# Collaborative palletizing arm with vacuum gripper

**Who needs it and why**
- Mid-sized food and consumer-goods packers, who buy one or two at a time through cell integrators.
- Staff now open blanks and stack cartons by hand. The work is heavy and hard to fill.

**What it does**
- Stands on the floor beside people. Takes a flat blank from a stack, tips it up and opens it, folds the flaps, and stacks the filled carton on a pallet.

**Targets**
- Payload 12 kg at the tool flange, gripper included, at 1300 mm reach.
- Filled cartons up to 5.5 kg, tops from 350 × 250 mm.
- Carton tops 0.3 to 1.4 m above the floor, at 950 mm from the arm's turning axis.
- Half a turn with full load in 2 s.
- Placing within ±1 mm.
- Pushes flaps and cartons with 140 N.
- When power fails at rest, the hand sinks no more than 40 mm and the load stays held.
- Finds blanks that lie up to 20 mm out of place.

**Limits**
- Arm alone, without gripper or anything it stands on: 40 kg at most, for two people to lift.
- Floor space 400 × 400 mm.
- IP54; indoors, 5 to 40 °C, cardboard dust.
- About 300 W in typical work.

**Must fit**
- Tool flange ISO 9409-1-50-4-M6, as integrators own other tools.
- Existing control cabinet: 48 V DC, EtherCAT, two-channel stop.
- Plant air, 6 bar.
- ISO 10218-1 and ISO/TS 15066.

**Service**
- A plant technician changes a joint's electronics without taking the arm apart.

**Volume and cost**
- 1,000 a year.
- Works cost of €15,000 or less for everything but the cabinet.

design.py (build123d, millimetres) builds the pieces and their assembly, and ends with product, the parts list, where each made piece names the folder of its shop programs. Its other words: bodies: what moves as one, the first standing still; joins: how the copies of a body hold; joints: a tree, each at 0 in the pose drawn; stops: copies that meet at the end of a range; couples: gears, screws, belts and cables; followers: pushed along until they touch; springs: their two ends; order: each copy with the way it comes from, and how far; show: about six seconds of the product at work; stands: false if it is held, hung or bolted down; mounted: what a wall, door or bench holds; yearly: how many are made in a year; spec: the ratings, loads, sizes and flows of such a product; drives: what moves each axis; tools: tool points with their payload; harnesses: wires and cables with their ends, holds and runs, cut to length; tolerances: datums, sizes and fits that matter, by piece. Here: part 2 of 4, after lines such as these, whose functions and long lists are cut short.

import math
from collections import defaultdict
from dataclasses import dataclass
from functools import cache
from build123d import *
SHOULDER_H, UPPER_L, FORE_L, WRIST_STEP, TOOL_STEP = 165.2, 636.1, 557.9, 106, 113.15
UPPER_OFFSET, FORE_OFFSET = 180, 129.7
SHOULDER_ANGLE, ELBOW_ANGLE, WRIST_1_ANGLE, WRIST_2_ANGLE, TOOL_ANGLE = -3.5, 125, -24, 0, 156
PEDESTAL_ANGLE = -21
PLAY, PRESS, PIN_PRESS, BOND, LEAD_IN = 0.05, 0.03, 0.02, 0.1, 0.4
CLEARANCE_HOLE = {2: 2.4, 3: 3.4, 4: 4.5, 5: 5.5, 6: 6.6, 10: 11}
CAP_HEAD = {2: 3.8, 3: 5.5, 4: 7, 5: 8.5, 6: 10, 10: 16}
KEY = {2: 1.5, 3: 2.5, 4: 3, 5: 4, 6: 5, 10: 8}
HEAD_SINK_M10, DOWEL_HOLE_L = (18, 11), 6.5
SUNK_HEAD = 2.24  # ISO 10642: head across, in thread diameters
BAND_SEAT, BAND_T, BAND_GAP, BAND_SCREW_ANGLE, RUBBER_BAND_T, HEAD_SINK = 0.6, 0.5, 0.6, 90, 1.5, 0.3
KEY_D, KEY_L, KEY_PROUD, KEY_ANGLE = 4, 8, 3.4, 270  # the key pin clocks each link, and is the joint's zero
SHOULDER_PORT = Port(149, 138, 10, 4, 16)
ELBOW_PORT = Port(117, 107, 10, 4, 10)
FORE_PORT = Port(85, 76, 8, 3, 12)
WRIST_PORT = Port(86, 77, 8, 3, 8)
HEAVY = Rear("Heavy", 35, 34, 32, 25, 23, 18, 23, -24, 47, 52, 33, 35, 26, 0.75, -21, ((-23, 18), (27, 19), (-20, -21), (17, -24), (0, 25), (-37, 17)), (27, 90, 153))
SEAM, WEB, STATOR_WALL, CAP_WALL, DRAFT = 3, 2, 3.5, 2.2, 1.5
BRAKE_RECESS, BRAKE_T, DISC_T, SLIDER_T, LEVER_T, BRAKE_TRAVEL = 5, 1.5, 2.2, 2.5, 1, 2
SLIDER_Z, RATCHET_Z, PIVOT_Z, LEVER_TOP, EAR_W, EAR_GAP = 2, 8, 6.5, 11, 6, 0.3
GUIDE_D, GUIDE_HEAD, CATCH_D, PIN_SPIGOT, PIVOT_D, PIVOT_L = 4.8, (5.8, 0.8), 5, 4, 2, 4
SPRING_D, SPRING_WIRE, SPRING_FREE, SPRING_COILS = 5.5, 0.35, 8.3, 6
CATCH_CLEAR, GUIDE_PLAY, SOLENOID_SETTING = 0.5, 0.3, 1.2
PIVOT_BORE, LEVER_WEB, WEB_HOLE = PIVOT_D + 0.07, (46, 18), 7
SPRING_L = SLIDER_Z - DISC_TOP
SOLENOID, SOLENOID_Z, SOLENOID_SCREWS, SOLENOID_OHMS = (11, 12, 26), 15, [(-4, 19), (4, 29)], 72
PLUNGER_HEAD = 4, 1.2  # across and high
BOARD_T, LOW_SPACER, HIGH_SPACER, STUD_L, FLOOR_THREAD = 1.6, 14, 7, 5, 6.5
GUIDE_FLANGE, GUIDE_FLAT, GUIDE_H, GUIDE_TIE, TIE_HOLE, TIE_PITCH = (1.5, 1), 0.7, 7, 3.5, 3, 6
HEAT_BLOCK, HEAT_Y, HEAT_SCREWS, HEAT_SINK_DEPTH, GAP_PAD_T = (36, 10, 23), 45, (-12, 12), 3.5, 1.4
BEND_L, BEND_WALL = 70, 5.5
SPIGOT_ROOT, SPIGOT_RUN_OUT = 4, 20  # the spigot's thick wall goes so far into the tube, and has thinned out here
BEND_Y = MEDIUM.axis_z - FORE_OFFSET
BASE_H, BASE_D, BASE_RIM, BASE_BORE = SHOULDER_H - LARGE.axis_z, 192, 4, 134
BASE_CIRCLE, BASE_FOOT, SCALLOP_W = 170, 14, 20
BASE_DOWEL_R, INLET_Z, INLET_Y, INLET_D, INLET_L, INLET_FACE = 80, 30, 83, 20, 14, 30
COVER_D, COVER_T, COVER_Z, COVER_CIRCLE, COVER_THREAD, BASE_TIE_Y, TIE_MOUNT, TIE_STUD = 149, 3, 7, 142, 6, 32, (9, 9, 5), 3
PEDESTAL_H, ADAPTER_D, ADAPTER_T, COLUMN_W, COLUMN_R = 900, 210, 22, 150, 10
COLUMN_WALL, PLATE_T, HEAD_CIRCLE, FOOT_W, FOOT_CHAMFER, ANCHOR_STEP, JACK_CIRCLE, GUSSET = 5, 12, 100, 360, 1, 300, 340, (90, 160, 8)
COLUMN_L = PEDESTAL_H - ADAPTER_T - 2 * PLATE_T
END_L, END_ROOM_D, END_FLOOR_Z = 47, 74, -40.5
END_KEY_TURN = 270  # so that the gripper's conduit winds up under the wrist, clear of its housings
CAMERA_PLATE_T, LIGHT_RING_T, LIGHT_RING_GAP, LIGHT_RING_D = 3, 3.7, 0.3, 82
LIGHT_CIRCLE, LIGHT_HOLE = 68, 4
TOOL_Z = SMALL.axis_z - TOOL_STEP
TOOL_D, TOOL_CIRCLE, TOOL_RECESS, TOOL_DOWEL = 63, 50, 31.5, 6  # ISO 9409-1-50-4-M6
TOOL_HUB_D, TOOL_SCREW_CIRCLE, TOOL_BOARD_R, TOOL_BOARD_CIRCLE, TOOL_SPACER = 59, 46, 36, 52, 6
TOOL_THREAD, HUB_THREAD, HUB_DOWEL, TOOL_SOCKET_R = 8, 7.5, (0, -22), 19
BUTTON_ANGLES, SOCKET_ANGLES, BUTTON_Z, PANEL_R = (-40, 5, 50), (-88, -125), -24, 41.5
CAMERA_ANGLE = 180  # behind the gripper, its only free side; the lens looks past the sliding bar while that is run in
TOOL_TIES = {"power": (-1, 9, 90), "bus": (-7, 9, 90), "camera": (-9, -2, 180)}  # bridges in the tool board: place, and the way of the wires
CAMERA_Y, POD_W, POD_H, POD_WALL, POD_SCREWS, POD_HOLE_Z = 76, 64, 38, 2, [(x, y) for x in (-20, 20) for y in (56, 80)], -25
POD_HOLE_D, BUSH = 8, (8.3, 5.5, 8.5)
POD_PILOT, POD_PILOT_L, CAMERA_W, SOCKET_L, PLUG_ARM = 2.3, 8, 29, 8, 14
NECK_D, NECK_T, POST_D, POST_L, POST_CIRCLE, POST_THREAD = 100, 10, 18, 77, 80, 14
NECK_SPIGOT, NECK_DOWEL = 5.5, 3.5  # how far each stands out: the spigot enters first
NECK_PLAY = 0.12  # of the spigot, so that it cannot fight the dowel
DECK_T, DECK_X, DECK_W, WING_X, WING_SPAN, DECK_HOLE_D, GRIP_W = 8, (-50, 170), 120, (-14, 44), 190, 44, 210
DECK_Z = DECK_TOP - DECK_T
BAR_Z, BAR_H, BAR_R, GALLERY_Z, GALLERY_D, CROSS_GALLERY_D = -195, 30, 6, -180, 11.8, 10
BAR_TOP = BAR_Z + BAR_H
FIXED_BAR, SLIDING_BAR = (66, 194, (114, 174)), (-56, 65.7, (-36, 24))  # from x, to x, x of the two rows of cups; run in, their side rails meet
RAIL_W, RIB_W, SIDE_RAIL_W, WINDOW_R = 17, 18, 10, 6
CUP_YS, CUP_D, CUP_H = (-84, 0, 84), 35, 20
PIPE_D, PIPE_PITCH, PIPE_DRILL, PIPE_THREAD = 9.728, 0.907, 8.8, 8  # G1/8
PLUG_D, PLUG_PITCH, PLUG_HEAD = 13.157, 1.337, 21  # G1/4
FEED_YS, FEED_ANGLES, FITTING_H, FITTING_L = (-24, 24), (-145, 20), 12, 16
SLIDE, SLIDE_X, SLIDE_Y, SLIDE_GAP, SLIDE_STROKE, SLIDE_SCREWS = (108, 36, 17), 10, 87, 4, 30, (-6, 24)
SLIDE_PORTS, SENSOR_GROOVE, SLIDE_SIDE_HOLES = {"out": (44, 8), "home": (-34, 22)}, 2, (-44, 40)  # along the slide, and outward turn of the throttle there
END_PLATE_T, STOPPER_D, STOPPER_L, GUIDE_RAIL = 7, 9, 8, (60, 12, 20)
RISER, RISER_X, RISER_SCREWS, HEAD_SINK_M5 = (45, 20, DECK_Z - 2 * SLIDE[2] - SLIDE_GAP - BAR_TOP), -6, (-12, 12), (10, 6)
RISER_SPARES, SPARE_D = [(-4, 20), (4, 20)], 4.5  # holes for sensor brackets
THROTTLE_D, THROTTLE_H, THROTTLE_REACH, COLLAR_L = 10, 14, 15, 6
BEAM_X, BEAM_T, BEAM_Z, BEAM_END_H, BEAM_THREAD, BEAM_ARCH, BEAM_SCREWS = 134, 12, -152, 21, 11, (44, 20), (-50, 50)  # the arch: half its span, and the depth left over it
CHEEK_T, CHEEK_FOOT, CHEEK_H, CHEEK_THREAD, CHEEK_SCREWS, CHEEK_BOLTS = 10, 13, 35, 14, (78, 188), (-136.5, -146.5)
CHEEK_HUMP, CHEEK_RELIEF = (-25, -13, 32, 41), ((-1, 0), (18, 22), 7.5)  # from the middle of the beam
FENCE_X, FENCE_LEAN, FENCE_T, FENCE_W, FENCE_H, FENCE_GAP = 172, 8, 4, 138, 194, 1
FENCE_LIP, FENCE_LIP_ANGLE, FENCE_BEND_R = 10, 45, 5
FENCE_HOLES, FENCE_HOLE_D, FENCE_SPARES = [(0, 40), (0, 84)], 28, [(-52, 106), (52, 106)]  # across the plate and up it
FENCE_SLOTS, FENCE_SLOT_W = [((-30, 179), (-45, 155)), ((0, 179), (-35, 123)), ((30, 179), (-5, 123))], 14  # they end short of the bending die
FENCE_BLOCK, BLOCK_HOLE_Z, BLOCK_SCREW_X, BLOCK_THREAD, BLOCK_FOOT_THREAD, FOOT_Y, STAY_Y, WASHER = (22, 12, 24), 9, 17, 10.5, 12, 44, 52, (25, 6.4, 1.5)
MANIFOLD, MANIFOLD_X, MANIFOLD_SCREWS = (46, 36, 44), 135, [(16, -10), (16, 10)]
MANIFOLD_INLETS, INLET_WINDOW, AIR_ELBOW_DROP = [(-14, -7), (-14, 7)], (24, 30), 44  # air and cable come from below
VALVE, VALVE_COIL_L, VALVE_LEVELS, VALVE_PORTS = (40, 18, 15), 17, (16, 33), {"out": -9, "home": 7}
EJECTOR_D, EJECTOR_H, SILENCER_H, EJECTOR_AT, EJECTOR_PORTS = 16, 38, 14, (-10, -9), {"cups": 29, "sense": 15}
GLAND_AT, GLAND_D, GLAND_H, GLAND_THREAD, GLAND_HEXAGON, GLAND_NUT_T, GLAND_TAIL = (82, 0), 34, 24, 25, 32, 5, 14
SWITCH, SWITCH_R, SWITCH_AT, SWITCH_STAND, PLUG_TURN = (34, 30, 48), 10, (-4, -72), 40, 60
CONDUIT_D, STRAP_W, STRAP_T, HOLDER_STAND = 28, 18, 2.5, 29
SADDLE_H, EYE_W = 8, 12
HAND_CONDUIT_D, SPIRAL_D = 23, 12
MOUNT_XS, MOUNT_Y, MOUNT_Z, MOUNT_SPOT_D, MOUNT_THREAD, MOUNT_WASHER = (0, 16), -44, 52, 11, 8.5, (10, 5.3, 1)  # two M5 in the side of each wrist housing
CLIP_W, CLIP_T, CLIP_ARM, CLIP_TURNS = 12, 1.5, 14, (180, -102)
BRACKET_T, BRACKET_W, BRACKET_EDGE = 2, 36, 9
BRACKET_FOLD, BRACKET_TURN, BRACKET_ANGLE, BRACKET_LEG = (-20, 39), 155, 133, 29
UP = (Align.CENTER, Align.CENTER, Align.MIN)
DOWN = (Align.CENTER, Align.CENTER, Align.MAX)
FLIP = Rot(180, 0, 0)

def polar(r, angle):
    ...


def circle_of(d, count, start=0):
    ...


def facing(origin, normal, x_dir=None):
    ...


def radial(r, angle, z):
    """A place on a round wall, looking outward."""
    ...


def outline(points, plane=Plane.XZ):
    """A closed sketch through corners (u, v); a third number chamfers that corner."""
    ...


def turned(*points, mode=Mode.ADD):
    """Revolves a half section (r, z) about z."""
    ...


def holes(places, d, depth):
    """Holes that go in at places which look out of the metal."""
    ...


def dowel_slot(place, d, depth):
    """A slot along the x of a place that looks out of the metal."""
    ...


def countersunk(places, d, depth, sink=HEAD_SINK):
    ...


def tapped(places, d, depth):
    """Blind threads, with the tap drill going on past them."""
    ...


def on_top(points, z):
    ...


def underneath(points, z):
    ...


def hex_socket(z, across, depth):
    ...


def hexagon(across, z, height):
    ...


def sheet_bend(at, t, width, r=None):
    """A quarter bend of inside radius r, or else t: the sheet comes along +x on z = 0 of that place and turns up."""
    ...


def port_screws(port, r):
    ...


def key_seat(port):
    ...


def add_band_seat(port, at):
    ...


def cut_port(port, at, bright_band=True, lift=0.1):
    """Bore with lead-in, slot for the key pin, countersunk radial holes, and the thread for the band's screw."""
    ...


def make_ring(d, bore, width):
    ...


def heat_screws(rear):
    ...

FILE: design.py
@cache
def make_brake_lever(rear):
    """A fork: its two noses press the sliding plate down when the solenoid pushes on its tab."""
    t, x, bridge_y, bridge_w = LEVER_T, rear.fork_x, rear.bridge_y, 5
    top, nose_z, heel, belly = LEVER_TOP - 2 * t, SLIDER_Z + SLIDER_T + 2, PIVOT_Z - 2.5, PIVOT_Z - 0.5
    with BuildPart() as lever:
        with Locations((0, bridge_y, LEVER_TOP)):
            Box(2 * x - 4 * t, bridge_w, t, align=DOWN)
        if rear is HEAVY:  # a web keeps the long bridge from twisting, so that the far nose follows; a clamp screw goes in through it
            with BuildSketch(Plane.XY.offset(LEVER_TOP)):
                with Locations((0, bridge_y + bridge_w / 2)):
                    RectangleRounded(*LEVER_WEB, 3, align=(Align.CENTER, Align.MAX))
                with Locations((0, -rear.clamp_r)):
                    Circle(WEB_HOLE / 2, mode=Mode.SUBTRACT)
            extrude(amount=-t)
        for side in (1, -1):
            sheet_bend(facing((side * (x - 2 * t), bridge_y, LEVER_TOP), (0, 0, -1), (side, 0, 0)), t, bridge_w)
            with BuildSketch(Plane.YZ.offset(side * (x - t / 2))):
                Polygon((bridge_y - bridge_w / 2, heel), (rear.pivot_y + 2, heel), (rear.pivot_y + 5, belly), (3, belly), (3, top), (bridge_y - bridge_w / 2, top), align=None)
                with Locations((0, nose_z)):
                    Circle(2)
                with Locations((rear.pivot_y, PIVOT_Z)):
                    Circle(PIVOT_BORE / 2, mode=Mode.SUBTRACT)
            extrude(amount=t / 2, both=True)
        sheet_bend(facing((-x - t, 0, LEVER_TOP), (0, 0, -1), (1, 0, 0)), t, 6)
        with Locations((-x - t, 0, LEVER_TOP)):
            Box(-rear.solenoid_x - x + 2, 6, t, align=(Align.MAX, Align.CENTER, Align.MAX))
    return lever.part


@cache
def make_guide_pin():
    head_z, r, spigot_r = SPRING_L + SLIDER_T + BRAKE_TRAVEL, (GUIDE_D - GUIDE_PLAY) / 2, (PIN_SPIGOT + PIN_PRESS) / 2
    head_r, top = GUIDE_HEAD[0] / 2, head_z + GUIDE_HEAD[1]
    with BuildPart() as pin:
        turned((0, -DISC_T), (spigot_r, -DISC_T, 0.15), (spigot_r, 0), (r, 0), (r, head_z), (head_r, head_z), (head_r, top), (0, top))
    return pin.part


@cache
def make_catch_pin():
    """Its shoulder sets its height, and its end is square, so that a tooth can't cam it down."""
    top, spigot_r = RATCHET_Z - CATCH_CLEAR - SLIDER_Z - SLIDER_T, (PIN_SPIGOT + PIN_PRESS) / 2
    with BuildPart() as pin:
        turned((0, -SLIDER_T), (spigot_r, -SLIDER_T, 0.15), (spigot_r, 0), (CATCH_D / 2, 0), (CATCH_D / 2, top), (0, top))
    return pin.part


def make_brake_spring():
    return make_ring(SPRING_D, SPRING_D - 2 * SPRING_WIRE, SPRING_L)


@cache
def make_solenoid():
    with BuildPart() as frame:
        with Locations((0, 0, SOLENOID_Z)):
            Box(*SOLENOID, align=UP)
        top = Pos(0, 0, SOLENOID_Z + SOLENOID[2])
        holes([top], 5.1, SOLENOID[2] - 4)
        holes([top], 2.6, SOLENOID[2])
        holes([facing((-SOLENOID[0] / 2, y, z), (-1, 0, 0)) for y, z in SOLENOID_SCREWS], 2, 3.5)
    return frame.part


@cache
def make_plunger():
    """The head on its rod keeps it in the frame when the springs throw it back, and when the joint hangs cap down."""
    head_r, head_z = PLUNGER_HEAD[0] / 2, LEVER_TOP + PLUNGER_HEAD[1]
    with BuildPart() as plunger:
        turned((0, LEVER_TOP), (0.25, LEVER_TOP), (head_r, LEVER_TOP + 0.6), (head_r, head_z), (1.25, head_z),
               (1.25, SOLENOID_Z + 4), (2.5, SOLENOID_Z + 4), (2.5, SOLENOID_Z + SOLENOID[2]), (0, SOLENOID_Z + SOLENOID[2]))
    return plunger.part


@cache
def joint_board(rear):
    with BuildPart() as board:
        with BuildSketch():
            Circle(rear.board_r)
            Circle(rear.tube_d / 2 + 0.5, mode=Mode.SUBTRACT)
            with Locations((rear.board_flat + 20, 0)):
                Rectangle(40, 2 * rear.board_r, mode=Mode.SUBTRACT)  # the wires' way from the neck
            with Locations((rear.solenoid_x - 13, 0)):
                RectangleRounded(40, SOLENOID[1] + 4, 1.5, mode=Mode.SUBTRACT)
            with Locations(*rear.columns):
                Circle(1.6, mode=Mode.SUBTRACT)
        extrude(amount=BOARD_T)
    return board.part


@cache
def make_encoder_board(rear):
    with BuildPart() as board:
        add(joint_board(rear))
        if rear is HEAVY:
            with BuildSketch():
                with Locations((0, HEAT_Y + HEAT_BLOCK[1] / 2)):
                    RectangleRounded(HEAT_BLOCK[0] + 2, 2 * HEAT_BLOCK[1] + 2, 1.5)  # the heat block passes here
            extrude(amount=BOARD_T, mode=Mode.SUBTRACT)
    return board.part


@cache
def make_drive_board(rear):
    with BuildPart() as board:
        add(joint_board(rear))
        with BuildSketch():
            Circle(rear.guide_r)
            with Locations((0, rear.guide_r - GUIDE_FLAT)):
                Rectangle(2 * rear.guide_r, 2, align=(Align.CENTER, Align.MIN), mode=Mode.SUBTRACT)
            with Locations((0, -rear.board_r)):
                RectangleRounded(16, 20, 1.5)  # the encoder lead comes up here
        extrude(amount=BOARD_T, mode=Mode.SUBTRACT)
    return board.part


@cache
def make_heat_block():
    """Leads the bridge's heat from the gap pad under the drive board into the housing's floor."""
    with BuildPart() as block:
        with Locations((0, HEAT_Y)):
            Box(*HEAT_BLOCK, align=UP)
        screws = on_top(heat_screws(HEAVY), HEAT_BLOCK[2])
        holes(screws, CLEARANCE_HOLE[3], HEAT_BLOCK[2])
        holes(screws, CAP_HEAD[3] + 0.5, HEAT_SINK_DEPTH)
    return block.part


@cache
def make_gap_pad():
    with BuildPart() as pad:
        Box(*HEAT_BLOCK[:2], GAP_PAD_T, align=UP)
    return pad.part


# ---------------------------------------------------------------- base, tubes and elbow bend

def base_bolts():
    return circle_of(BASE_CIRCLE, 4, 45)


def base_dowels():
    return circle_of(2 * BASE_DOWEL_R, 2)


INLET = radial(INLET_Y, 90, INLET_Z)
BASE_MOUNT = Pos(0, BASE_TIE_Y, COVER_Z) * Rot(0, 0, -90)


@cache
def make_base():
    port, band_z = SHOULDER_PORT, BASE_H - SHOULDER_PORT.depth
    with BuildPart() as base:
        turned((COVER_D / 2 + 0.2, 0, LEAD_IN), (BASE_D / 2, 0, 0.5), (BASE_D / 2, BASE_RIM), (port.d / 2 + 0.5, band_z), (port.seat_r, band_z), (port.seat_r, BASE_H),
               (BASE_BORE / 2, BASE_H), (BASE_BORE / 2, COVER_Z), (COVER_D / 2 + 0.2, COVER_Z))
        tapped(underneath(circle_of(COVER_CIRCLE, 4, 22.5), COVER_Z), 3, COVER_THREAD)
        cut_port(port, Pos(0, 0, BASE_H), lift=1.2)
        with BuildSketch(Plane.XY.offset(BASE_FOOT)):
            with PolarLocations(BASE_CIRCLE / 2 + 10.5, 4, 45):
                SlotCenterToCenter(20, SCALLOP_W)
        extrude(amount=BASE_H, mode=Mode.SUBTRACT)
        holes(on_top(base_bolts(), BASE_FOOT), CLEARANCE_HOLE[10], BASE_FOOT)
        placing, clocking = underneath(base_dowels(), 0)
        holes([placing], 6, DOWEL_HOLE_L)
        dowel_slot(clocking, 6, DOWEL_HOLE_L)
        holes([INLET * Pos(0, 0, 15)], INLET_FACE, 15)
        holes([INLET], INLET_D, 20)
    return base.part


@cache
def make_base_cover():
    with BuildPart() as cover:
        Cylinder(COVER_D / 2 - 0.3, COVER_T, align=UP)
        holes(on_top(circle_of(COVER_CIRCLE, 4, 22.5), COVER_T), CLEARANCE_HOLE[3], COVER_T)
        holes([Pos(0, BASE_TIE_Y, COVER_T)], 3, COVER_T)
    return cover.part


def spigot_bore(port):
    return port.bore - 4 * port.screw


@cache
def tube_form(tube, hollow=False, stock=0):
    """The tube's outside from shoulder to shoulder, or its inside, less some stock in the spigots."""
    r, inset = tube.d / 2 - tube.wall * hollow, SPIGOT_RUN_OUT * hollow
    with BuildPart() as form:
        with BuildSketch(Plane.XZ):
            with BuildLine():
                Line((r, tube.start + tube.flare), (r, tube.end - tube.flare))
                Line((0, tube.start), (0, tube.end))
                for port, z, inward in zip(tube.ports, (tube.start, tube.end), (1, -1)):
                    rise, bore_r = (port.d - tube.d) / 2 * (1 - inset / tube.flare) ** 2, spigot_bore(port) / 2
                    flare = TangentArc((r, z + inward * tube.flare), (r + rise, z + inward * inset), tangent=(0, -inward))
                    Polyline(flare @ 1, *[(bore_r, z + inward * SPIGOT_ROOT), (bore_r - stock, z)] * hollow, (0, z))
            make_face()
        revolve(axis=Axis.Z)
    return form.part


@cache
def spigot(port):
    bore_r, r = spigot_bore(port) / 2, (port.bore - PLAY) / 2
    with BuildPart() as ring:
        turned((bore_r, 0), (bore_r, -port.depth, 1), (r, -port.depth, LEAD_IN), (r, 0))
    return ring.part


def mount_hole(port):
    """For a tie mount, between the two screws nearest to x."""
    return radial(port.bore / 2, BAND_SCREW_ANGLE % (360 / port.count), -port.depth / 2)


def spigot_mount(port):
    return mount_hole(port) * Pos(0, 0, (math.sqrt(spigot_bore(port) ** 2 - TIE_MOUNT[1] ** 2) - port.bore) / 2) * FLIP


@cache
def make_arm_tube(tube):
    with BuildPart() as arm:
        add(tube_form(tube))
        add(tube_form(tube, True), mode=Mode.SUBTRACT)
        for port, mouth in zip(tube.ports, tube.mouths):
            add(mouth * spigot(port))
            holes([mouth * place for place in port_screws(port, port.bore / 2)], port.screw, 2 * port.screw + 1)
            holes([mouth * mount_hole(port)], 3, 2 * port.screw + 1)
            holes([mouth * key_seat(port)], KEY_D - PIN_PRESS, 2 * port.screw + 1)
    return arm.part


BEND_PORTS = ((ELBOW_PORT, facing((0, BEND_Y, 0), (0, -1, 0), (0, 0, 1))), (FORE_PORT, Pos(0, 0, BEND_L) * Rot(0, 0, 90)))


@cache
def bend_form(wall=0):
    """Round sections, fanned through a quarter turn, that shrink from the elbow to the forearm."""
    pivot = Vector(0, BEND_Y + ELBOW_PORT.depth, BEND_L - FORE_PORT.depth)
    with BuildPart() as form:
        for k in range(9):
            down, across = polar(1, 90 * k / 8)
            share = across ** 2
            centre = pivot + Vector(0, across, -down) * (pivot.Z * (1 - share) - pivot.Y * share)
            with BuildSketch(Plane(centre, x_dir=(0, -across, down), z_dir=(0, down, across))):
                Circle((ELBOW_PORT.d * (1 - share) + FORE_PORT.d * share) / 2 - wall)
        loft()
    return form.part


@cache
def make_elbow_bend():
    with BuildPart() as bend:
        add(bend_form())
        add(bend_form(BEND_WALL), mode=Mode.SUBTRACT)
        for port, at in BEND_PORTS:
            add_band_seat(port, at)
            cut_port(port, at, bright_band=port is ELBOW_PORT)
    return bend.part


# ---------------------------------------------------------------- pedestal

@cache
def make_foot_plate():
    with BuildPart() as plate:
        with BuildSketch():
            RectangleRounded(FOOT_W, FOOT_W, 20)
            Circle(20, mode=Mode.SUBTRACT)
            with GridLocations(ANCHOR_STEP, ANCHOR_STEP, 2, 2):
                Circle(9, mode=Mode.SUBTRACT)  # M16 floor anchors
        extrude(amount=PLATE_T)
        chamfer(plate.faces().sort_by(Axis.Z)[-1].outer_wire().edges(), FOOT_CHAMFER)
        holes(on_top(circle_of(JACK_CIRCLE, 4, 45), PLATE_T), 8, PLATE_T)  # M8, to level it by before it is grouted
    return plate.part


@cache
def make_column():
    with BuildPart() as column:
        with BuildSketch():
            RectangleRounded(COLUMN_W, COLUMN_W, COLUMN_R)
            RectangleRounded(COLUMN_W - 2 * COLUMN_WALL, COLUMN_W - 2 * COLUMN_WALL, COLUMN_R - COLUMN_WALL, mode=Mode.SUBTRACT)
        extrude(amount=COLUMN_L)
    return column.part


@cache
def make_gusset():
    foot, height, t = GUSSET
    with BuildPart() as gusset:
        extrude(outline([(0, 0, 10), (foot, 0), (foot, 15), (15, height), (0, height)], Plane.XY), t)
    return gusset.part


@cache
def make_column_head():
    with BuildPart() as head:
        with BuildSketch():
            RectangleRounded(COLUMN_W, COLUMN_W, COLUMN_R)
        extrude(amount=PLATE_T)
        holes(on_top(circle_of(HEAD_CIRCLE, 4, 45), PLATE_T), 10, PLATE_T)
    return head.part


@cache
def make_adapter():
    with BuildPart() as adapter:
        turned((0, 0), (ADAPTER_D / 2, 0, 1), (ADAPTER_D / 2, ADAPTER_T, 1), (0, ADAPTER_T))
        screws = on_top(circle_of(HEAD_CIRCLE, 4, 45), ADAPTER_T)
        holes(screws, CLEARANCE_HOLE[10], ADAPTER_T)
        holes(screws, *HEAD_SINK_M10)
        holes(on_top(base_bolts(), ADAPTER_T), 10, ADAPTER_T)
        holes(on_top(base_dowels(), ADAPTER_T), 6 - PIN_PRESS, DOWEL_HOLE_L)
    return adapter.part


# ---------------------------------------------------------------- end module and camera

def panel_places(angles):
    return [radial(PANEL_R, a, BUTTON_Z) for a in angles]


def hub_screws():
    return circle_of(TOOL_SCREW_CIRCLE, 4, 22.5)


def tool_board_posts():
    return circle_of(TOOL_BOARD_CIRCLE, 4, 67.5)


def tool_board_sockets():
    """Place and angle of J1 to J10: power, bus, camera supply, two tool sockets, three buttons, camera link to the camera and to the arm."""
    panel = [(polar(TOOL_SOCKET_R, a), 90 * round(a / 90 + 1)) for a in SOCKET_ANGLES + BUTTON_ANGLES]
    link_y = TOOL_TIES["camera"][1]
    return [((-1, 30), 0), ((-12, 24), 0), ((-23, -9), 90), *panel, ((-24, link_y + 5), 90), ((-24, link_y), 270)]


def tool_tie_holes():
    beside = [(x + dx, y + dy) for x, y, angle in TOOL_TIES.values() for dx, dy in circle_of(TIE_PITCH, 2, angle + 90)]
    return sorted({(round(x, 3), round(y, 3)) for x, y in beside})


def light_holes():
    return circle_of(LIGHT_CIRCLE, 12, 22.5)


def camera_plate_screws():
    return circle_of(LIGHT_CIRCLE, 4, 37.5)


END_PORT = Rot(0, 0, END_KEY_TURN)


@cache
def make_end_body():
    port = WRIST_PORT
    with BuildPart() as body:
        turned((0, END_FLOOR_Z), (0, 1 - END_L), (TOOL_HUB_D / 2, 1 - END_L), (TOOL_HUB_D / 2, -END_L), (port.d / 2, -END_L, 0.5), (port.d / 2, -port.depth),
               (port.seat_r, -port.depth), (port.seat_r, 0), (END_ROOM_D / 2, 0), (END_ROOM_D / 2, END_FLOOR_Z))
        cut_port(port, END_PORT)
        for points, d in ((hub_screws(), CLEARANCE_HOLE[4]), (tool_board_posts() + camera_plate_screws(), 3), (light_holes(), LIGHT_HOLE)):
            holes(on_top(points, END_FLOOR_Z), d, END_L + END_FLOOR_Z)
        dowel_slot(Pos(*HUB_DOWEL, END_FLOOR_Z) * Rot(0, 0, 90), TOOL_DOWEL, END_L + END_FLOOR_Z)
        panel = panel_places(BUTTON_ANGLES + SOCKET_ANGLES)
        holes([place * Pos(0, 0, 2) for place in panel], 12, 2)
        holes(panel, 8, 6)
        holes([radial(port.d / 2 + 1, CAMERA_ANGLE, POD_HOLE_Z)], POD_HOLE_D, 8)
    return body.part


@cache
def make_camera_plate():
    with BuildPart() as plate:
        with BuildSketch():
            Circle(WRIST_PORT.d / 2)
            with Locations((0, CAMERA_Y / 2)):
                SlotCenterToCenter(CAMERA_Y, POD_W, rotation=90)
            Circle(TOOL_HUB_D / 2 + 0.1, mode=Mode.SUBTRACT)
            with Locations((0, CAMERA_Y)):
                Circle(14.25, mode=Mode.SUBTRACT)
            with Locations(*light_holes()):
                Circle(LIGHT_HOLE / 2, mode=Mode.SUBTRACT)
            with Locations(*POD_SCREWS, *camera_screws()):
                Circle(CLEARANCE_HOLE[3] / 2, mode=Mode.SUBTRACT)
        extrude(amount=CAMERA_PLATE_T)
        countersunk(underneath(camera_plate_screws(), 0), 3, CAMERA_PLATE_T)
    return plate.part


def camera_screws():
    return [(0, CAMERA_Y - 19), (0, CAMERA_Y + 19)]


@cache
def pod_form(wall=0):
    """The camera pod's outside, or with a wall its inside; it hugs the end module"""
    height, lean = POD_H - wall, math.tan(math.radians(DRAFT))
    with BuildPart() as form:
        with BuildSketch():
            with Locations((0, CAMERA_Y / 2)):
                SlotCenterToCenter(CAMERA_Y, POD_W - 2 * wall, rotation=90)
        extrude(amount=height, taper=DRAFT)
        fillet(form.edges().group_by(Axis.Z)[-1], 8 - wall)
        hug_r = WRIST_PORT.d / 2 + 0.2 + wall
        Cone(hug_r, hug_r + POD_H * lean, POD_H, align=UP, mode=Mode.SUBTRACT)
        if wall:
            hug = form.faces().filter_by(GeomType.CONE).sort_by_distance((0, hug_r, 0))[0]
            fillet([edge for edge in hug.edges() if edge.center().Z > 1], wall / 2)
            with Locations(*POD_SCREWS):
                Cone(2.6, 3, POD_H, align=UP, mode=Mode.SUBTRACT)
    return form.part


POD_HOLE = radial(WRIST_PORT.d / 2, 90, END_L + POD_HOLE_Z) * FLIP


@cache
def make_camera_pod():
    with BuildPart() as pod:
        add(pod_form())
        add(pod_form(POD_WALL), mode=Mode.SUBTRACT)
        holes(underneath(POD_SCREWS, 0), POD_PILOT, POD_PILOT_L)
        holes([POD_HOLE], POD_HOLE_D, 5)
    return pod.part


@cache
def make_camera():
    with BuildPart() as camera:
        with BuildSketch():
            RectangleRounded(30, 45, 4)
        extrude(amount=6)
        Box(CAMERA_W, CAMERA_W, 32, align=UP)
        turned((0, 0), (14, 0), (14, -5, 0.5), (8, -5), (7, -3.5), (0, -3.5))  # lamp ring round the lens
        holes(underneath([(x, y - CAMERA_Y) for x, y in camera_screws()], 0), 3, 6)
    return camera.part


@cache
def make_light_ring():
    with BuildPart() as ring:
        turned((TOOL_HUB_D / 2 + 0.1, 0, 0.5), (LIGHT_RING_D / 2, 0, 2), (LIGHT_RING_D / 2, LIGHT_RING_T), (TOOL_HUB_D / 2 + 0.1, LIGHT_RING_T))
    return ring.part


def tool_screws():
    return circle_of(TOOL_CIRCLE, 4, 45)


@cache
def make_tool_flange():
    """ISO 9409-1-50-4-M6."""
    step_z, hub_r = -END_L - CAMERA_PLATE_T - LIGHT_RING_T - LIGHT_RING_GAP, (TOOL_HUB_D - PLAY) / 2
    with BuildPart() as flange:
        turned((0, TOOL_Z + 6), (TOOL_RECESS / 2, TOOL_Z + 6), (TOOL_RECESS / 2, TOOL_Z, LEAD_IN), (TOOL_D / 2, TOOL_Z, LEAD_IN), (TOOL_D / 2, step_z),
               (hub_r, step_z), (hub_r, 1 - END_L, LEAD_IN), (0, 1 - END_L))
        tapped(underneath(tool_screws(), TOOL_Z), 6, TOOL_THREAD)
        holes(underneath([(TOOL_CIRCLE / 2, 0)], TOOL_Z), TOOL_DOWEL, DOWEL_HOLE_L)
        with Locations((TOOL_CIRCLE / 2, 0, TOOL_Z)):
            Cone(TOOL_DOWEL / 2 + LEAD_IN, TOOL_DOWEL / 2, LEAD_IN, align=UP, mode=Mode.SUBTRACT)
        tapped(on_top(hub_screws(), 1 - END_L), 4, HUB_THREAD)
        holes(on_top([HUB_DOWEL], 1 - END_L), TOOL_DOWEL - PIN_PRESS, DOWEL_HOLE_L)
    return flange.part


@cache
def make_tool_board():
    with BuildPart() as board:
        Cylinder(TOOL_BOARD_R, BOARD_T, align=UP)
        holes(on_top(tool_board_posts(), BOARD_T), 3.2, BOARD_T)
        holes(on_top(tool_tie_holes(), BOARD_T), TIE_HOLE, BOARD_T)
    return board.part


@cache
def make_button():
    with BuildPart() as button:
        turned((0, -SOCKET_L), (4, -SOCKET_L), (4, 0), (5.5, 0), (5.5, 1.8, 0.5), (3.5, 1.8), (3.5, 2.6, 0.4), (0, 2.6))
    return button.part


@cache
def make_tool_socket():
    with BuildPart() as socket:
        turned((0, -SOCKET_L), (4, -SOCKET_L), (4, 0), (5.5, 0), (5.5, 3, 0.5), (3.5, 3), (3.5, -3), (0, -3))
    return socket.part


@cache
def make_tool_plug():
    """An angled M8 plug; its lead leaves along -x."""
    with BuildPart() as plug:
        turned((0, -3), (3.5, -3), (3.5, 3), (5, 3), (5, 20, 1.5), (0, 20))
        with Locations(facing((0, 0, PLUG_ARM), (-1, 0, 0))):
            Cone(4.5, 3, PLUG_ARM, align=UP)
    return plug.part


@cache
def make_inlet():
    with BuildPart() as inlet:
        turned((0, -INLET_L), (INLET_D / 2, -INLET_L), (INLET_D / 2, 0), (11.5, 0), (11.5, 24, 1), (9.5, 24), (9.5, 12), (0, 12))
        hexagon(25, 0, 6)
    return inlet.part


# ---------------------------------------------------------------- gripper

def posts():
    return circle_of(POST_CIRCLE, 4, -14)


@cache
def make_neck_plate():
    spigot_r = (TOOL_RECESS - NECK_PLAY) / 2
    with BuildPart() as plate:
        turned((0, -NECK_T), (NECK_D / 2, -NECK_T, 0.5), (NECK_D / 2, 0, 0.5), (spigot_r, 0), (spigot_r, NECK_SPIGOT, 0.8), (0, NECK_SPIGOT))
        holes(on_top(tool_screws() + posts(), 0), CLEARANCE_HOLE[6], NECK_T)
        holes([Pos(TOOL_CIRCLE / 2, 0, 0)], TOOL_DOWEL - PIN_PRESS, NECK_T)
    return plate.part


@cache
def make_post(d, length):
    with BuildPart() as post:
        turned((0, 0), (d / 2, 0, 0.5), (d / 2, length, 0.5), (0, length))
        tapped([FLIP, Pos(0, 0, length)], 6, POST_THREAD)
    return post.part


def slide_screws():
    return [(SLIDE_X + x, y) for y in (-SLIDE_Y, SLIDE_Y) for x in SLIDE_SCREWS]


def beam_screws():
    return [(BEAM_X + BEAM_T / 2, y) for y in BEAM_SCREWS]


def manifold_screws():
    return [(MANIFOLD_X + x, y) for x, y in MANIFOLD_SCREWS]


FENCE = Pos(FENCE_X, 0, BAR_TOP) * Rot(0, FENCE_LEAN, 0)  # the foot of the plate's front face


def fence_feet():
    return [Pos(FENCE_X, y, BAR_TOP) for y in (-FOOT_Y, FOOT_Y)]


def fence_stays():
    """The same blocks as the feet, turned over, under the deck and behind the plate."""
    lean = math.radians(FENCE_LEAN)
    return [Pos(FENCE_X + (DECK_Z - BAR_TOP) * math.tan(lean) - FENCE_T / math.cos(lean), y, DECK_Z) * Rot(0, 180, 0) for y in (-STAY_Y, STAY_Y)]


BLOCK_HOLE = Rot(0, FENCE_LEAN, 0) * facing((0, 0, BLOCK_HOLE_Z), (-1, 0, 0))


def block_screws(blocks):
    return [tuple((block * Pos(BLOCK_SCREW_X, 0)).position)[:2] for block in blocks]


def fence_screws(lift=0):
    return [block * BLOCK_HOLE * Pos(0, 0, FENCE_T + lift) for block in fence_feet() + fence_stays()]

@cache
def make_deck():
    with BuildPart() as deck:
        with BuildSketch() as plan:
            for (back, front), width in ((DECK_X, DECK_W), (WING_X, WING_SPAN)):
                with Locations((back, 0)):
                    Rectangle(front - back, width, align=(Align.MIN, Align.CENTER))
            fillet(plan.vertices(), 6)
            Circle(DECK_HOLE_D / 2, mode=Mode.SUBTRACT)
            with Locations(GLAND_AT):
                Circle(GLAND_THREAD / 2 + 0.25, mode=Mode.SUBTRACT)
            with Locations((MANIFOLD_X + MANIFOLD_INLETS[0][0], 0)):
                RectangleRounded(*INLET_WINDOW, 6, mode=Mode.SUBTRACT)
        extrude(amount=DECK_T)
        holes(on_top(posts() + beam_screws(), DECK_T), CLEARANCE_HOLE[6], DECK_T)
        holes(on_top([SWITCH_AT], DECK_T), 6, DECK_T)
        holes(on_top(slide_screws() + manifold_screws() + block_screws(fence_stays()), DECK_T), CLEARANCE_HOLE[5], DECK_T)
    return deck.part


def beam_ends(lift=0):
    return [facing((BEAM_X + BEAM_T / 2, side * (GRIP_W / 2 - CHEEK_T + lift), z), (0, side, 0)) for side in (-1, 1) for z in CHEEK_BOLTS]


@cache
def make_cross_beam():
    """A yoke under the deck, whose arms slope down to the cheeks."""
    half, (arch, depth) = GRIP_W / 2 - CHEEK_T, BEAM_ARCH
    side = [(DECK_W / 2, DECK_Z), (half, BEAM_Z + BEAM_END_H), (half, BEAM_Z), (arch + DECK_Z - depth - BEAM_Z, BEAM_Z), (arch, DECK_Z - depth)]
    with BuildPart() as beam:
        with BuildSketch(Plane.YZ.offset(BEAM_X)) as face:
            Polygon(*side[::-1], *[(-y, z) for y, z in side], align=None)
            fillet(face.vertices().filter_by_position(Axis.X, -arch - 1, arch + 1), 12)
        extrude(amount=BEAM_T)
        tapped(on_top(beam_screws(), DECK_Z), 6, POST_THREAD)
        tapped(beam_ends(), 5, BEAM_THREAD)
    return beam.part


CHEEK_SIDE = Plane.XZ.shift_origin((BEAM_X + BEAM_T / 2, 0, BAR_TOP))


def cheek_outline():
    heel, toe = FIXED_BAR[0] - CHEEK_SIDE.origin.X, FIXED_BAR[1] - 1 - CHEEK_SIDE.origin.X
    rise, crown_from, crown_to, fall = CHEEK_HUMP
    with BuildSketch(CHEEK_SIDE) as side:
        Polygon((heel, 0), (toe, 0), (toe, CHEEK_FOOT), (fall, CHEEK_FOOT), (crown_to, CHEEK_H), (crown_from, CHEEK_H), (rise, CHEEK_FOOT), (heel, CHEEK_FOOT), align=None)
        fillet(side.vertices().filter_by_position(Axis.X, rise - 1, crown_to + 1), 8)
        fillet(side.vertices().filter_by_position(Axis.X, fall - 1, fall + 1), 3.5)
    return side.sketch


@cache
def make_cheek():
    """The bracket that carries the fixed cup bar from the cross beam: a cranked heel, and a humped toe beyond a slanted relief."""
    head, blank = CHEEK_SIDE.origin.X, CHEEK_SIDE.to_local_coords(cheek_outline())
    with BuildPart() as cheek:
        with BuildSketch(CHEEK_SIDE):
            add(blank)
            SlotCenterPoint(*CHEEK_RELIEF, mode=Mode.SUBTRACT)
        extrude(amount=CHEEK_T / 2, both=True)
        holes(on_top([(x, 0) for x in CHEEK_SCREWS], BAR_TOP + CHEEK_FOOT), CLEARANCE_HOLE[5], CHEEK_FOOT)
        holes([facing((head, CHEEK_T / 2, z), (0, 1, 0)) for z in CHEEK_BOLTS], CLEARANCE_HOLE[5], CHEEK_T)
    return cheek.part


def cheek_screws():
    return [(x, side * (GRIP_W - CHEEK_T) / 2) for side in (-1, 1) for x in CHEEK_SCREWS]


def riser_screws():
    return [(RISER_X + x, y) for y in (-SLIDE_Y, SLIDE_Y) for x in RISER_SCREWS]


def cups(bar):
    return [(x, y) for x in bar[2] for y in CUP_YS]


def galleries(bar):
    """Mouth, diameter and depth of each drilled vacuum gallery; a plug shuts every mouth."""
    back, front, rows = bar
    along = [(facing((x, side * GRIP_W / 2, GALLERY_Z), (0, side, 0), (0, 0, 1)), GALLERY_D, GRIP_W / 2 + 8) for x in rows for side in (-1, 1)]
    if bar is FIXED_BAR:
        return along + [(facing((front, y, GALLERY_Z), (1, 0, 0), (0, 0, 1)), CROSS_GALLERY_D, front - rows[0] - 2) for y in CUP_YS]
    return along + [(facing((back, 0, GALLERY_Z), (-1, 0, 0), (0, 0, 1)), CROSS_GALLERY_D, rows[1] - back - 2)]


def windows(bar):
    """From x, to x, from y and to y of what is milled away round the galleries"""
    back, front, (first, second) = bar
    rail, rib, side, edge = RAIL_W / 2, RIB_W / 2, GRIP_W / 2 - SIDE_RAIL_W, CUP_YS[-1] - RIB_W / 2
    notches = [(back - 2 * WINDOW_R, first - rail, -side, side)] if bar is FIXED_BAR else [(second + rail, front + 2 * WINDOW_R, -side, side)]
    pairs = [(first + rail, second - rail, edge)] + [(back - 2 * WINDOW_R, first - rail, side)] * (bar is SLIDING_BAR)
    return notches + [(x0, x1, *ys) for x0, x1, y in pairs for ys in ((-y, -rib), (rib, y))]


def feed(bar):
    k = bar is SLIDING_BAR
    return Pos(bar[2][k], FEED_YS[k], BAR_TOP) * Rot(0, 0, FEED_ANGLES[k])


@cache
def make_cup_bar(bar):
    back, front, _ = bar
    with BuildPart() as block:
        with BuildSketch(Plane.XY.offset(BAR_Z)) as plan:
            with Locations(((back + front) / 2, 0)):
                Rectangle(front - back, GRIP_W)
            fillet(plan.vertices().group_by(Axis.X)[bar is FIXED_BAR], BAR_R)
            for x0, x1, y0, y1 in windows(bar):
                with Locations((x0, y0)):
                    RectangleRounded(x1 - x0, y1 - y0, WINDOW_R, align=Align.MIN, mode=Mode.SUBTRACT)
        extrude(amount=BAR_H)
        for mouth, d, depth in galleries(bar):
            holes([mouth], d, depth)
            if d < GALLERY_D:
                holes([mouth], GALLERY_D, PIPE_THREAD + 3)
            holes([mouth], PLUG_D, PIPE_THREAD)
        for mouth in [*underneath(cups(bar), BAR_Z), feed(bar)]:
            holes([mouth], PIPE_DRILL, abs(mouth.position.Z - GALLERY_Z) - 1.5)
            holes([mouth], PIPE_D, PIPE_THREAD)
        if bar is FIXED_BAR:
            tapped(on_top(cheek_screws(), BAR_TOP), 5, CHEEK_THREAD)
            holes(underneath(block_screws(fence_feet()), BAR_Z), CLEARANCE_HOLE[5], BAR_H)
        else:
            holes(underneath(riser_screws(), BAR_Z), CLEARANCE_HOLE[5], BAR_H)
            holes(underneath(riser_screws(), BAR_Z), *HEAD_SINK_M5)
    return block.part


def riser_spares():
    return [facing((x, RISER[1] / 2, z), (0, 1, 0)) for x, z in RISER_SPARES]


@cache
def make_riser():
    with BuildPart() as riser:
        Box(*RISER, align=UP)
        holes(underneath([(x, 0) for x in RISER_SCREWS], 0), CLEARANCE_HOLE[5], RISER[2])
        holes(riser_spares(), SPARE_D, RISER[1])
    return riser.part


def fence_blank(height):
    """The plate's face up to that height, with its slots and holes."""
    screws = [(FENCE.inverse() * place).position for place in fence_screws()]
    with BuildSketch() as face:
        with Locations((0, FENCE_GAP)):
            Rectangle(FENCE_W, height - FENCE_GAP, align=(Align.CENTER, Align.MIN))
        chamfer(face.vertices().group_by(Axis.Y)[0], 8)
        for a, b in FENCE_SLOTS:
            SlotCenterPoint((Vector(a) + Vector(b)) / 2, a, FENCE_SLOT_W, mode=Mode.SUBTRACT)
        with Locations(*FENCE_HOLES):
            Circle(FENCE_HOLE_D / 2, mode=Mode.SUBTRACT)
        with Locations(*FENCE_SPARES, *[(at.Y, at.Z) for at in screws]):
            Circle(CLEARANCE_HOLE[6] / 2, mode=Mode.SUBTRACT)
    return face.sketch


@cache
def make_fence():
    """The slotted plate that pushes flaps and cartons; its front is x = 0, and its top edge is turned forward."""
    face = Plane.YZ * fence_blank(FENCE_H)
    with BuildPart() as fence:
        extrude(face, -FENCE_T)
        bend = Pos(FENCE_BEND_R, 0, FENCE_H)
        revolve(fence.faces().sort_by(Axis.Z)[-1], Axis(bend.position, (0, 1, 0)), FENCE_LIP_ANGLE)
        with Locations(bend * Rot(0, FENCE_LIP_ANGLE, 0) * Pos(-FENCE_BEND_R - FENCE_T / 2, 0)):
            Box(FENCE_T, FENCE_W, FENCE_LIP, align=UP)
    return fence.part


@cache
def make_fence_block():
    length, width, height = FENCE_BLOCK
    with BuildPart() as block:
        extrude(outline([(0, 0), (length, 0), (length, height, 5), (height * math.tan(math.radians(FENCE_LEAN)), height)]), width / 2, both=True)
        tapped([BLOCK_HOLE], 6, BLOCK_THREAD)
        tapped(underneath([(BLOCK_SCREW_X, 0)], 0), 5, BLOCK_FOOT_THREAD)
    return block.part


def push_in_collar(hose_d):
    """What shows of a straight push-in fitting: its hexagon and its release ring."""
    r = hose_d / 2
    with BuildPart() as collar:
        hexagon(hose_d + 4, 0, COLLAR_L - 2.5)
        turned((0, 0), (r + 1, 0), (r + 1, COLLAR_L - 1.5), (r + 2, COLLAR_L - 1.5), (r + 2, COLLAR_L, 0.5), (0, COLLAR_L))
    return collar.part


def slide_threads():
    return on_top([(x, 0) for x in (*SLIDE_SCREWS, *(x for x, _ in SLIDE_PORTS.values()))], 0)


def table_threads():
    return underneath([(RISER_X - SLIDE_X + x, 0) for x in RISER_SCREWS], -2 * SLIDE[2] - SLIDE_GAP)


@cache
def make_slide_body():
    (length, width, height), (rail_l, web, flange) = SLIDE, GUIDE_RAIL
    with BuildPart() as body:
        Box(*SLIDE, align=DOWN)
        fillet(body.edges().filter_by(Axis.Y).group_by(Axis.X)[-1], 4)
        chamfer(body.faces().filter_by(Axis.Y).edges(), 1)
        with Locations((0, 0, -height)):
            Box(rail_l + SLIDE_STROKE, web + 0.1, 4, align=UP, mode=Mode.SUBTRACT)
        with Locations((0, 0, 3 - height)):
            Box(rail_l + SLIDE_STROKE, flange + 0.1, 4.05, align=UP, mode=Mode.SUBTRACT)
        holes(slide_threads(), 5, 9)
        with Locations((0, -width / 2, -height / 2), (0, width / 2, -height / 2)):
            Box(length, SENSOR_GROOVE + 1, SENSOR_GROOVE, mode=Mode.SUBTRACT)
    return body.part


@cache
def make_slide_table():
    """With the end plate that the piston pushes, and the screw that sets its stroke."""
    (length, width, height), (rail_l, web, flange) = SLIDE, GUIDE_RAIL
    top = -height - SLIDE_GAP
    with BuildPart() as table:
        with Locations((0, 0, top)):
            Box(*SLIDE, align=DOWN)
        fillet(table.edges().filter_by(Axis.Y).group_by(Axis.X)[-1], 4)
        chamfer(table.faces().filter_by(Axis.Y).edges(), 1)
        with Locations((SLIDE_STROKE / 2, 0, top)):
            Box(rail_l, web, SLIDE_GAP + 4, align=UP)
        with Locations((SLIDE_STROKE / 2, 0, 3 - height)):
            Box(rail_l, flange, 4, align=UP)
        with BuildSketch(Plane.YZ.offset(-length / 2 - 0.5)):
            with Locations((0, top + SLIDE_GAP / 2)):
                RectangleRounded(width - 4, 2 * height, 4)
        extrude(amount=-END_PLATE_T)
        with Locations(facing((-length / 2, 0, top - height / 2), (-1, 0, 0))):
            Cylinder(STOPPER_D / 2, END_PLATE_T + STOPPER_L, align=UP)
        holes(table_threads(), 5, 12)
        holes([facing((x, side * width / 2, top - height / 2), (0, side, 0)) for x in SLIDE_SIDE_HOLES for side in (-1, 1)], SPARE_D, 6)
    return table.part


@cache
def make_throttle():
    """Banjo throttle on an M5 stem, which sets the slide's speed; its hose leaves along +x."""
    r = THROTTLE_D / 2
    with BuildPart() as throttle:
        turned((0, -4), (2.5, -4), (2.5, 0), (r - 1, 0), (r - 1, 6), (r, 6), (r, THROTTLE_H + r, 1), (2, THROTTLE_H + r), (2, THROTTLE_H + r + 2),
               (r - 1.5, THROTTLE_H + r + 2), (r - 1.5, THROTTLE_H + r + 5, 0.5), (0, THROTTLE_H + r + 5))
        hexagon(THROTTLE_D - 1, 0, 4)
        with Locations(facing((0, 0, THROTTLE_H), (1, 0, 0))):
            Cylinder(r - 1.2, THROTTLE_REACH, align=UP)
    return throttle.part


@cache
def make_suction_cup():
    """Short bellows cup on a G1/8 stem: a dome, a waist, and the lip toward -z."""
    r, fold, waist, wall = CUP_D / 2, -10.5, -14.5, 1.5
    with BuildPart() as cup:
        with BuildSketch(Plane.XZ):
            with BuildLine():
                Polyline((r - 5, -6), (2.5, -6), (2.5, 6), (PIPE_D / 2, 6), (PIPE_D / 2, 0), (7, 0))
                RadiusArc((7, 0), (r, fold + 1), 11)
                Polyline((r, fold + 1), (r - 0.5, fold - 0.5), (r - 5, waist), (r - 1, 0.7 - CUP_H), (r - 1, -CUP_H), (r - 1 - wall, -CUP_H),
                         (r - 5.5 - wall, waist), (r - 1 - wall, fold + 0.5), (r - 5, -6))
            make_face()
        revolve(axis=Axis.Z)
    return cup.part


@cache
def make_gallery_plug():
    with BuildPart() as plug:
        turned((0, -6), (PLUG_D / 2, -6), (PLUG_D / 2, 0), (PLUG_HEAD / 2, 0), (PLUG_HEAD / 2, 3, 0.8), (0, 3))
        hex_socket(3, 6, 5)
    return plug.part


@cache
def make_elbow_fitting():
    """Push-in elbow; its hose leaves along +x."""
    with BuildPart() as fitting:
        turned((0, -6), (PIPE_D / 2, -6), (PIPE_D / 2, 0), (6, 0), (6, 19, 2), (0, 19))
        hexagon(13, 0, 5)
        with Locations(facing((0, 0, FITTING_H), (1, 0, 0))):
            Cylinder(5, FITTING_L, align=UP)
            Cylinder(2, FITTING_L, align=UP, mode=Mode.SUBTRACT)
        holes([Pos(0, 0, -6) * FLIP], 5, 9 + FITTING_H)
    return fitting.part


def ejector_seats():
    """On top of the manifold, each with its ports (+x) toward its own side."""
    return [Rot(0, 0, turn) * Pos(*EJECTOR_AT, MANIFOLD[2]) * Rot(0, 0, -90) for turn in (0, 180)]


def valve_seats(level):
    """On the manifold's two sides; z looks out, and the coil points forward."""
    return [facing((-3, side * MANIFOLD[1] / 2, VALVE_LEVELS[level]), (0, side, 0), (1, 0, 0)) for side in (-1, 1)]


AIR_INLET = Pos(MANIFOLD_INLETS[0]) * facing((-5, 0, -AIR_ELBOW_DROP), (-1, 0, 0))


@cache
def make_manifold():
    air, valves = underneath(MANIFOLD_INLETS, 0)
    with BuildPart() as block:
        Box(*MANIFOLD, align=UP)
        fillet(block.edges().filter_by(Axis.Y).group_by(Axis.Z)[-1], 3)
        holes(underneath(MANIFOLD_SCREWS, 0), 5, 10)
        holes(ejector_seats(), PIPE_D, PIPE_THREAD)
        holes([valves], 8, 7)  # M8 socket, IEC 61076-2-104
        with Locations(air):
            Cylinder(4.5, AIR_ELBOW_DROP, align=UP)
        with Locations(AIR_INLET):
            Cylinder(6, 10.5, align=DOWN)
        add(AIR_INLET * push_in_collar(6))
    return block.part


@cache
def make_valve(ported):
    """Plug-in solenoid valve: spool housing with its two screws, coil, and the button that works it by hand."""
    length, height, width = VALVE
    with BuildPart() as valve:
        Box(length, width, height, align=UP)
        chamfer(valve.edges().group_by(Axis.Z)[-1], 1)
        with BuildSketch(Plane.YZ.offset(length / 2)):
            with Locations((0, height / 2 - 1)):
                RectangleRounded(width - 2, height - 4, 4)
        extrude(amount=VALVE_COIL_L)
        with Locations((length / 2 + VALVE_COIL_L / 2, 0, height - 3)):
            Cylinder(2, 2, align=UP)
        holes(on_top([(4 - length / 2, -3), (length / 2 - 4, 3)], height), 4, 1.5)
        if ported:
            add([Pos(x, 0, height) * push_in_collar(4) for x in VALVE_PORTS.values()])
    return valve.part


def ejector_port(name):
    return facing((EJECTOR_D / 2 + 2, 0, EJECTOR_PORTS[name]), (1, 0, 0))


@cache
def make_ejector():
    """Venturi on a G1/8 stem, with its silencer on top and two vacuum ports; one that isn't used has a blank."""
    r, top = EJECTOR_D / 2, EJECTOR_H + SILENCER_H
    with BuildPart() as ejector:
        turned((0, -6), (PIPE_D / 2, -6), (PIPE_D / 2, 0), (r - 2, 0), (r - 2, 6), (r, 6), (r, EJECTOR_H, 1), (r - 3, EJECTOR_H), (r - 3, EJECTOR_H + 2),
               (r - 1, EJECTOR_H + 2), (r - 1, top, 2), (0, top))
        hexagon(14, 0, 5)
        for name, hose_d in (("cups", 6), ("sense", 4)):
            with Locations(ejector_port(name)):
                Cylinder(hose_d / 2 + 3, r, align=DOWN)
            add(ejector_port(name) * push_in_collar(hose_d))
    return ejector.part


@cache
def make_gland():
    """Its collar snaps into the conduit's last corrugations."""
    r, bore_r, tail = GLAND_D / 2, HAND_CONDUIT_D / 2, -GLAND_TAIL
    with BuildPart() as gland:
        hexagon(GLAND_HEXAGON, 0, 6)
        turned((0, tail), (GLAND_THREAD / 2, tail, 0.8), (GLAND_THREAD / 2, 0), (r - 2.5, 0), (r - 2.5, 12), (r, 12, 1), (r, GLAND_H, 2), (0, GLAND_H))
        turned((0, tail), (10.5, tail), (9.5, tail + 1), (9.5, 6), (bore_r, 6), (bore_r, GLAND_H - 2), (bore_r + 2, GLAND_H), (0, GLAND_H), mode=Mode.SUBTRACT)
    return gland.part


@cache
def make_gland_nut():
    with BuildPart() as nut:
        hexagon(GLAND_HEXAGON - 2, 0, GLAND_NUT_T)
        holes([FLIP], GLAND_THREAD, GLAND_NUT_T)
    return nut.part


SWITCH_PORT, SWITCH_LEAD = facing((SWITCH[0] / 2, 4, 16), (1, 0, 0)), facing((SWITCH[0] / 2 + 3, 4, 32), (1, 0, 0))


@cache
def make_vacuum_switch():
    width, depth, height = SWITCH
    with BuildPart() as switch:
        with BuildSketch(Plane.XZ):
            RectangleRounded(width, height, SWITCH_R, align=(Align.CENTER, Align.MIN))
        extrude(amount=depth / 2, both=True)
        fillet(switch.faces().filter_by(Axis.Y).edges(), 4)
        front = Plane.XZ.offset(depth / 2)
        with BuildSketch(front), Locations((0, 30)):
            RectangleRounded(20, 16, 3)
        extrude(amount=-0.8, mode=Mode.SUBTRACT)  # display
        with Locations(front.location * Pos(0, 14)), GridLocations(8, 1, 3, 1):
            Cylinder(2.5, 2)
        with Locations(SWITCH_LEAD):
            Cylinder(3.5, 6, align=DOWN)
        add(SWITCH_PORT * push_in_collar(4))
        holes([FLIP], 6, 10)
    return switch.part


@cache
def make_switch_stand():
    with BuildPart() as stand:
        hexagon(10, 0, SWITCH_STAND)
        turned((0, -7), (3, -7, 0.6), (3, SWITCH_STAND + 7, 0.6), (0, SWITCH_STAND + 7))
    return stand.part


def make_strap(tube):
    return make_ring(tube.d + 2 * STRAP_T, tube.d, STRAP_W)


@cache
def make_saddle(tube):
    """The strap runs through it, and it carries an eye for the conduit."""
    with BuildPart() as saddle:
        with Locations((tube.d / 2, 0, STRAP_W / 2)):
            Box(2 * SADDLE_H, 26, STRAP_W + 8)
        chamfer(saddle.faces().sort_by(Axis.X)[-1].edges(), 2)
        Cylinder(tube.d / 2, 3 * STRAP_W, mode=Mode.SUBTRACT)
        add(make_strap(tube), mode=Mode.SUBTRACT)
    return saddle.part


@cache
def make_conduit_eye():
    r = CONDUIT_D / 2  # its rib grips the conduit in a corrugation
    with BuildPart() as eye:
        turned((r, -EYE_W / 2, 3.5), (r + 5.5, -EYE_W / 2), (r + 5.5, EYE_W / 2), (r, EYE_W / 2, 3.5))
        with Locations((SADDLE_H - HOLDER_STAND, 0)):
            Box(HOLDER_STAND - SADDLE_H - r - 3.6, 14, EYE_W, align=(Align.MIN, Align.CENTER, Align.CENTER))
    return eye.part


CLIP_EYE = facing((CLIP_ARM, 0, SPIRAL_D / 2 + CLIP_T), (0, 1, 0))


@cache
def make_clip():
    with BuildPart() as clip:
        with BuildSketch():
            Circle(CLIP_W / 2)
            Rectangle(CLIP_ARM, CLIP_W, align=(Align.MIN, Align.CENTER))
            Circle(CLEARANCE_HOLE[5] / 2, mode=Mode.SUBTRACT)
        extrude(amount=CLIP_T)
        with Locations(CLIP_EYE):
            Cylinder(SPIRAL_D / 2 + CLIP_T - 0.1, CLIP_W)
            Cylinder(SPIRAL_D / 2 - 0.1, CLIP_W, mode=Mode.SUBTRACT)
    return clip.part


BRACKET_BEND = Pos(*BRACKET_FOLD, 2 * BRACKET_T) * Rot(0, 0, BRACKET_TURN)
BRACKET_ROOT = BRACKET_BEND * Rot(0, -BRACKET_ANGLE, 0) * Pos(0, 0, -2 * BRACKET_T)


def bracket_foot():
    heel, edge = -max(MOUNT_XS) - BRACKET_EDGE, BRACKET_EDGE
    fold = [Vector(BRACKET_FOLD) + polar(BRACKET_W / 2, BRACKET_TURN + side) for side in (-90, 90)]
    with BuildSketch() as foot:
        Polygon((heel, -edge), (edge, -edge), (edge, edge), fold[0] - polar(6, BRACKET_TURN), *fold, (heel, edge), align=None)
        fillet([v for v in foot.vertices() if min((Vector(v) - end).length for end in fold) > 1], 4)
        with Locations(*[(-x, 0) for x in MOUNT_XS]):
            Circle(CLEARANCE_HOLE[5] / 2, mode=Mode.SUBTRACT)
    return foot.sketch


def bracket_leg(length):
    with BuildSketch() as leg:
        Rectangle(length, BRACKET_W, align=(Align.MIN, Align.CENTER))
        with Locations((length, 0)):
            Circle(BRACKET_W / 2)
            Circle(GLAND_THREAD / 2 + 0.25, mode=Mode.SUBTRACT)
    return leg.sketch


@cache
def make_conduit_bracket():
    """On the last housing, it takes the fitting from which the conduit winds round the hand"""
    foot, leg = bracket_foot(), BRACKET_ROOT * bracket_leg(BRACKET_LEG)
    with BuildPart() as bracket:
        extrude(foot, BRACKET_T)
        with BuildSketch(Plane(BRACKET_BEND * Plane.YZ.location)), Locations((0, -1.5 * BRACKET_T)):
            Rectangle(BRACKET_W, BRACKET_T)
        revolve(axis=Axis(BRACKET_BEND.position, (*polar(1, BRACKET_TURN - 90), 0)), revolution_arc=BRACKET_ANGLE)
        extrude(leg, BRACKET_T)
    return bracket.part


# ---------------------------------------------------------------- standard parts

@cache
def make_cap_screw(d, length):
    with BuildPart() as screw:
        turned((0, -length), (d / 2, -length, d / 10), (d / 2, 0), (CAP_HEAD[d] / 2, 0), (CAP_HEAD[d] / 2, d, d / 10), (0, d))
        hex_socket(d, KEY[d], 0.55 * d)
    return screw.part


@cache
def make_sunk_screw(d, length):
    head_r = d * SUNK_HEAD / 2
    with BuildPart() as screw:
        turned((0, -length), (d / 2, -length, d / 10), (d / 2, d / 2 - head_r), (head_r, 0), (0, 0))
        hex_socket(0, KEY[d] - 0.5, 0.4 * d)
    return screw.part


@cache
def make_button_screw(d, length):
    with BuildPart() as screw:
        turned((0, -length), (d / 2, -length, d / 10), (d / 2, 0), (0.95 * d, 0), (0.95 * d, 0.1 * d), (0.75 * d, 0.36 * d), (0.42 * d, 0.55 * d), (0, 0.55 * d))
        hex_socket(0.55 * d, d * 2 / 3, 0.35 * d)
    return screw.part


@cache
def make_set_screw(d, length):
    with BuildPart() as screw:
        turned((0, -length), (d / 2, -length, d / 8), (d / 2, 0), (0, 0))
        hex_socket(0, d / 2, 0.4 * d)
    return screw.part


@cache
def make_tapping_screw():
    with BuildPart() as screw:
        turned((0, -9.5), (0.3, -9.5), (1.45, -7.2), (1.45, 0), (2.8, 0), (2.8, 2.4, 1), (0, 2.4))
    return screw.part


@cache
def make_dowel(d, length):
    with BuildPart() as dowel:
        turned((0, 0), (d / 2, 0, d / 10), (d / 2, length, d / 10), (0, length))
    return dowel.part


@cache
def make_tie_mount():
    with BuildPart() as mount:
        Box(*TIE_MOUNT, align=UP)
        with Locations((0, 0, TIE_MOUNT[2] / 2)):
            Box(5, TIE_MOUNT[1], 2.2, mode=Mode.SUBTRACT)
        Cylinder(1.5, TIE_STUD, align=DOWN)
    return mount.part


@cache
def make_spacer(length):
    """Hexagon spacer, M3 stud below and M3 thread above."""
    with BuildPart() as spacer:
        hexagon(5, 0, length)
        Cylinder(1.5, STUD_L, align=DOWN)
        holes([Pos(0, 0, length)], 3, min(length - 0.8, 7))
    return spacer.part


# ---------------------------------------------------------------- where the links stand

FLOOR = Rot(0, 0, PEDESTAL_ANGLE)
FOOT = FLOOR * Pos(0, 0, PEDESTAL_H)
SHOULDER = Pos(0, 0, PEDESTAL_H + SHOULDER_H)
UPPER = SHOULDER * Rot(0, SHOULDER_ANGLE, 0) * Pos(0, -UPPER_OFFSET, 0)
FORE = UPPER * Pos(0, FORE_OFFSET, UPPER_L) * Rot(0, ELBOW_ANGLE, 0)
WRIST_1 = FORE * Pos(0, -WRIST_STEP, FORE_L) * Rot(0, WRIST_1_ANGLE, 0)
WRIST_2 = WRIST_1 * Pos(0, 0, WRIST_STEP) * Rot(0, 0, WRIST_2_ANGLE)


def mounted(m, centre, rear, neck):
    return centre * facing(Vector(rear) * -m.axis_z, rear, neck)
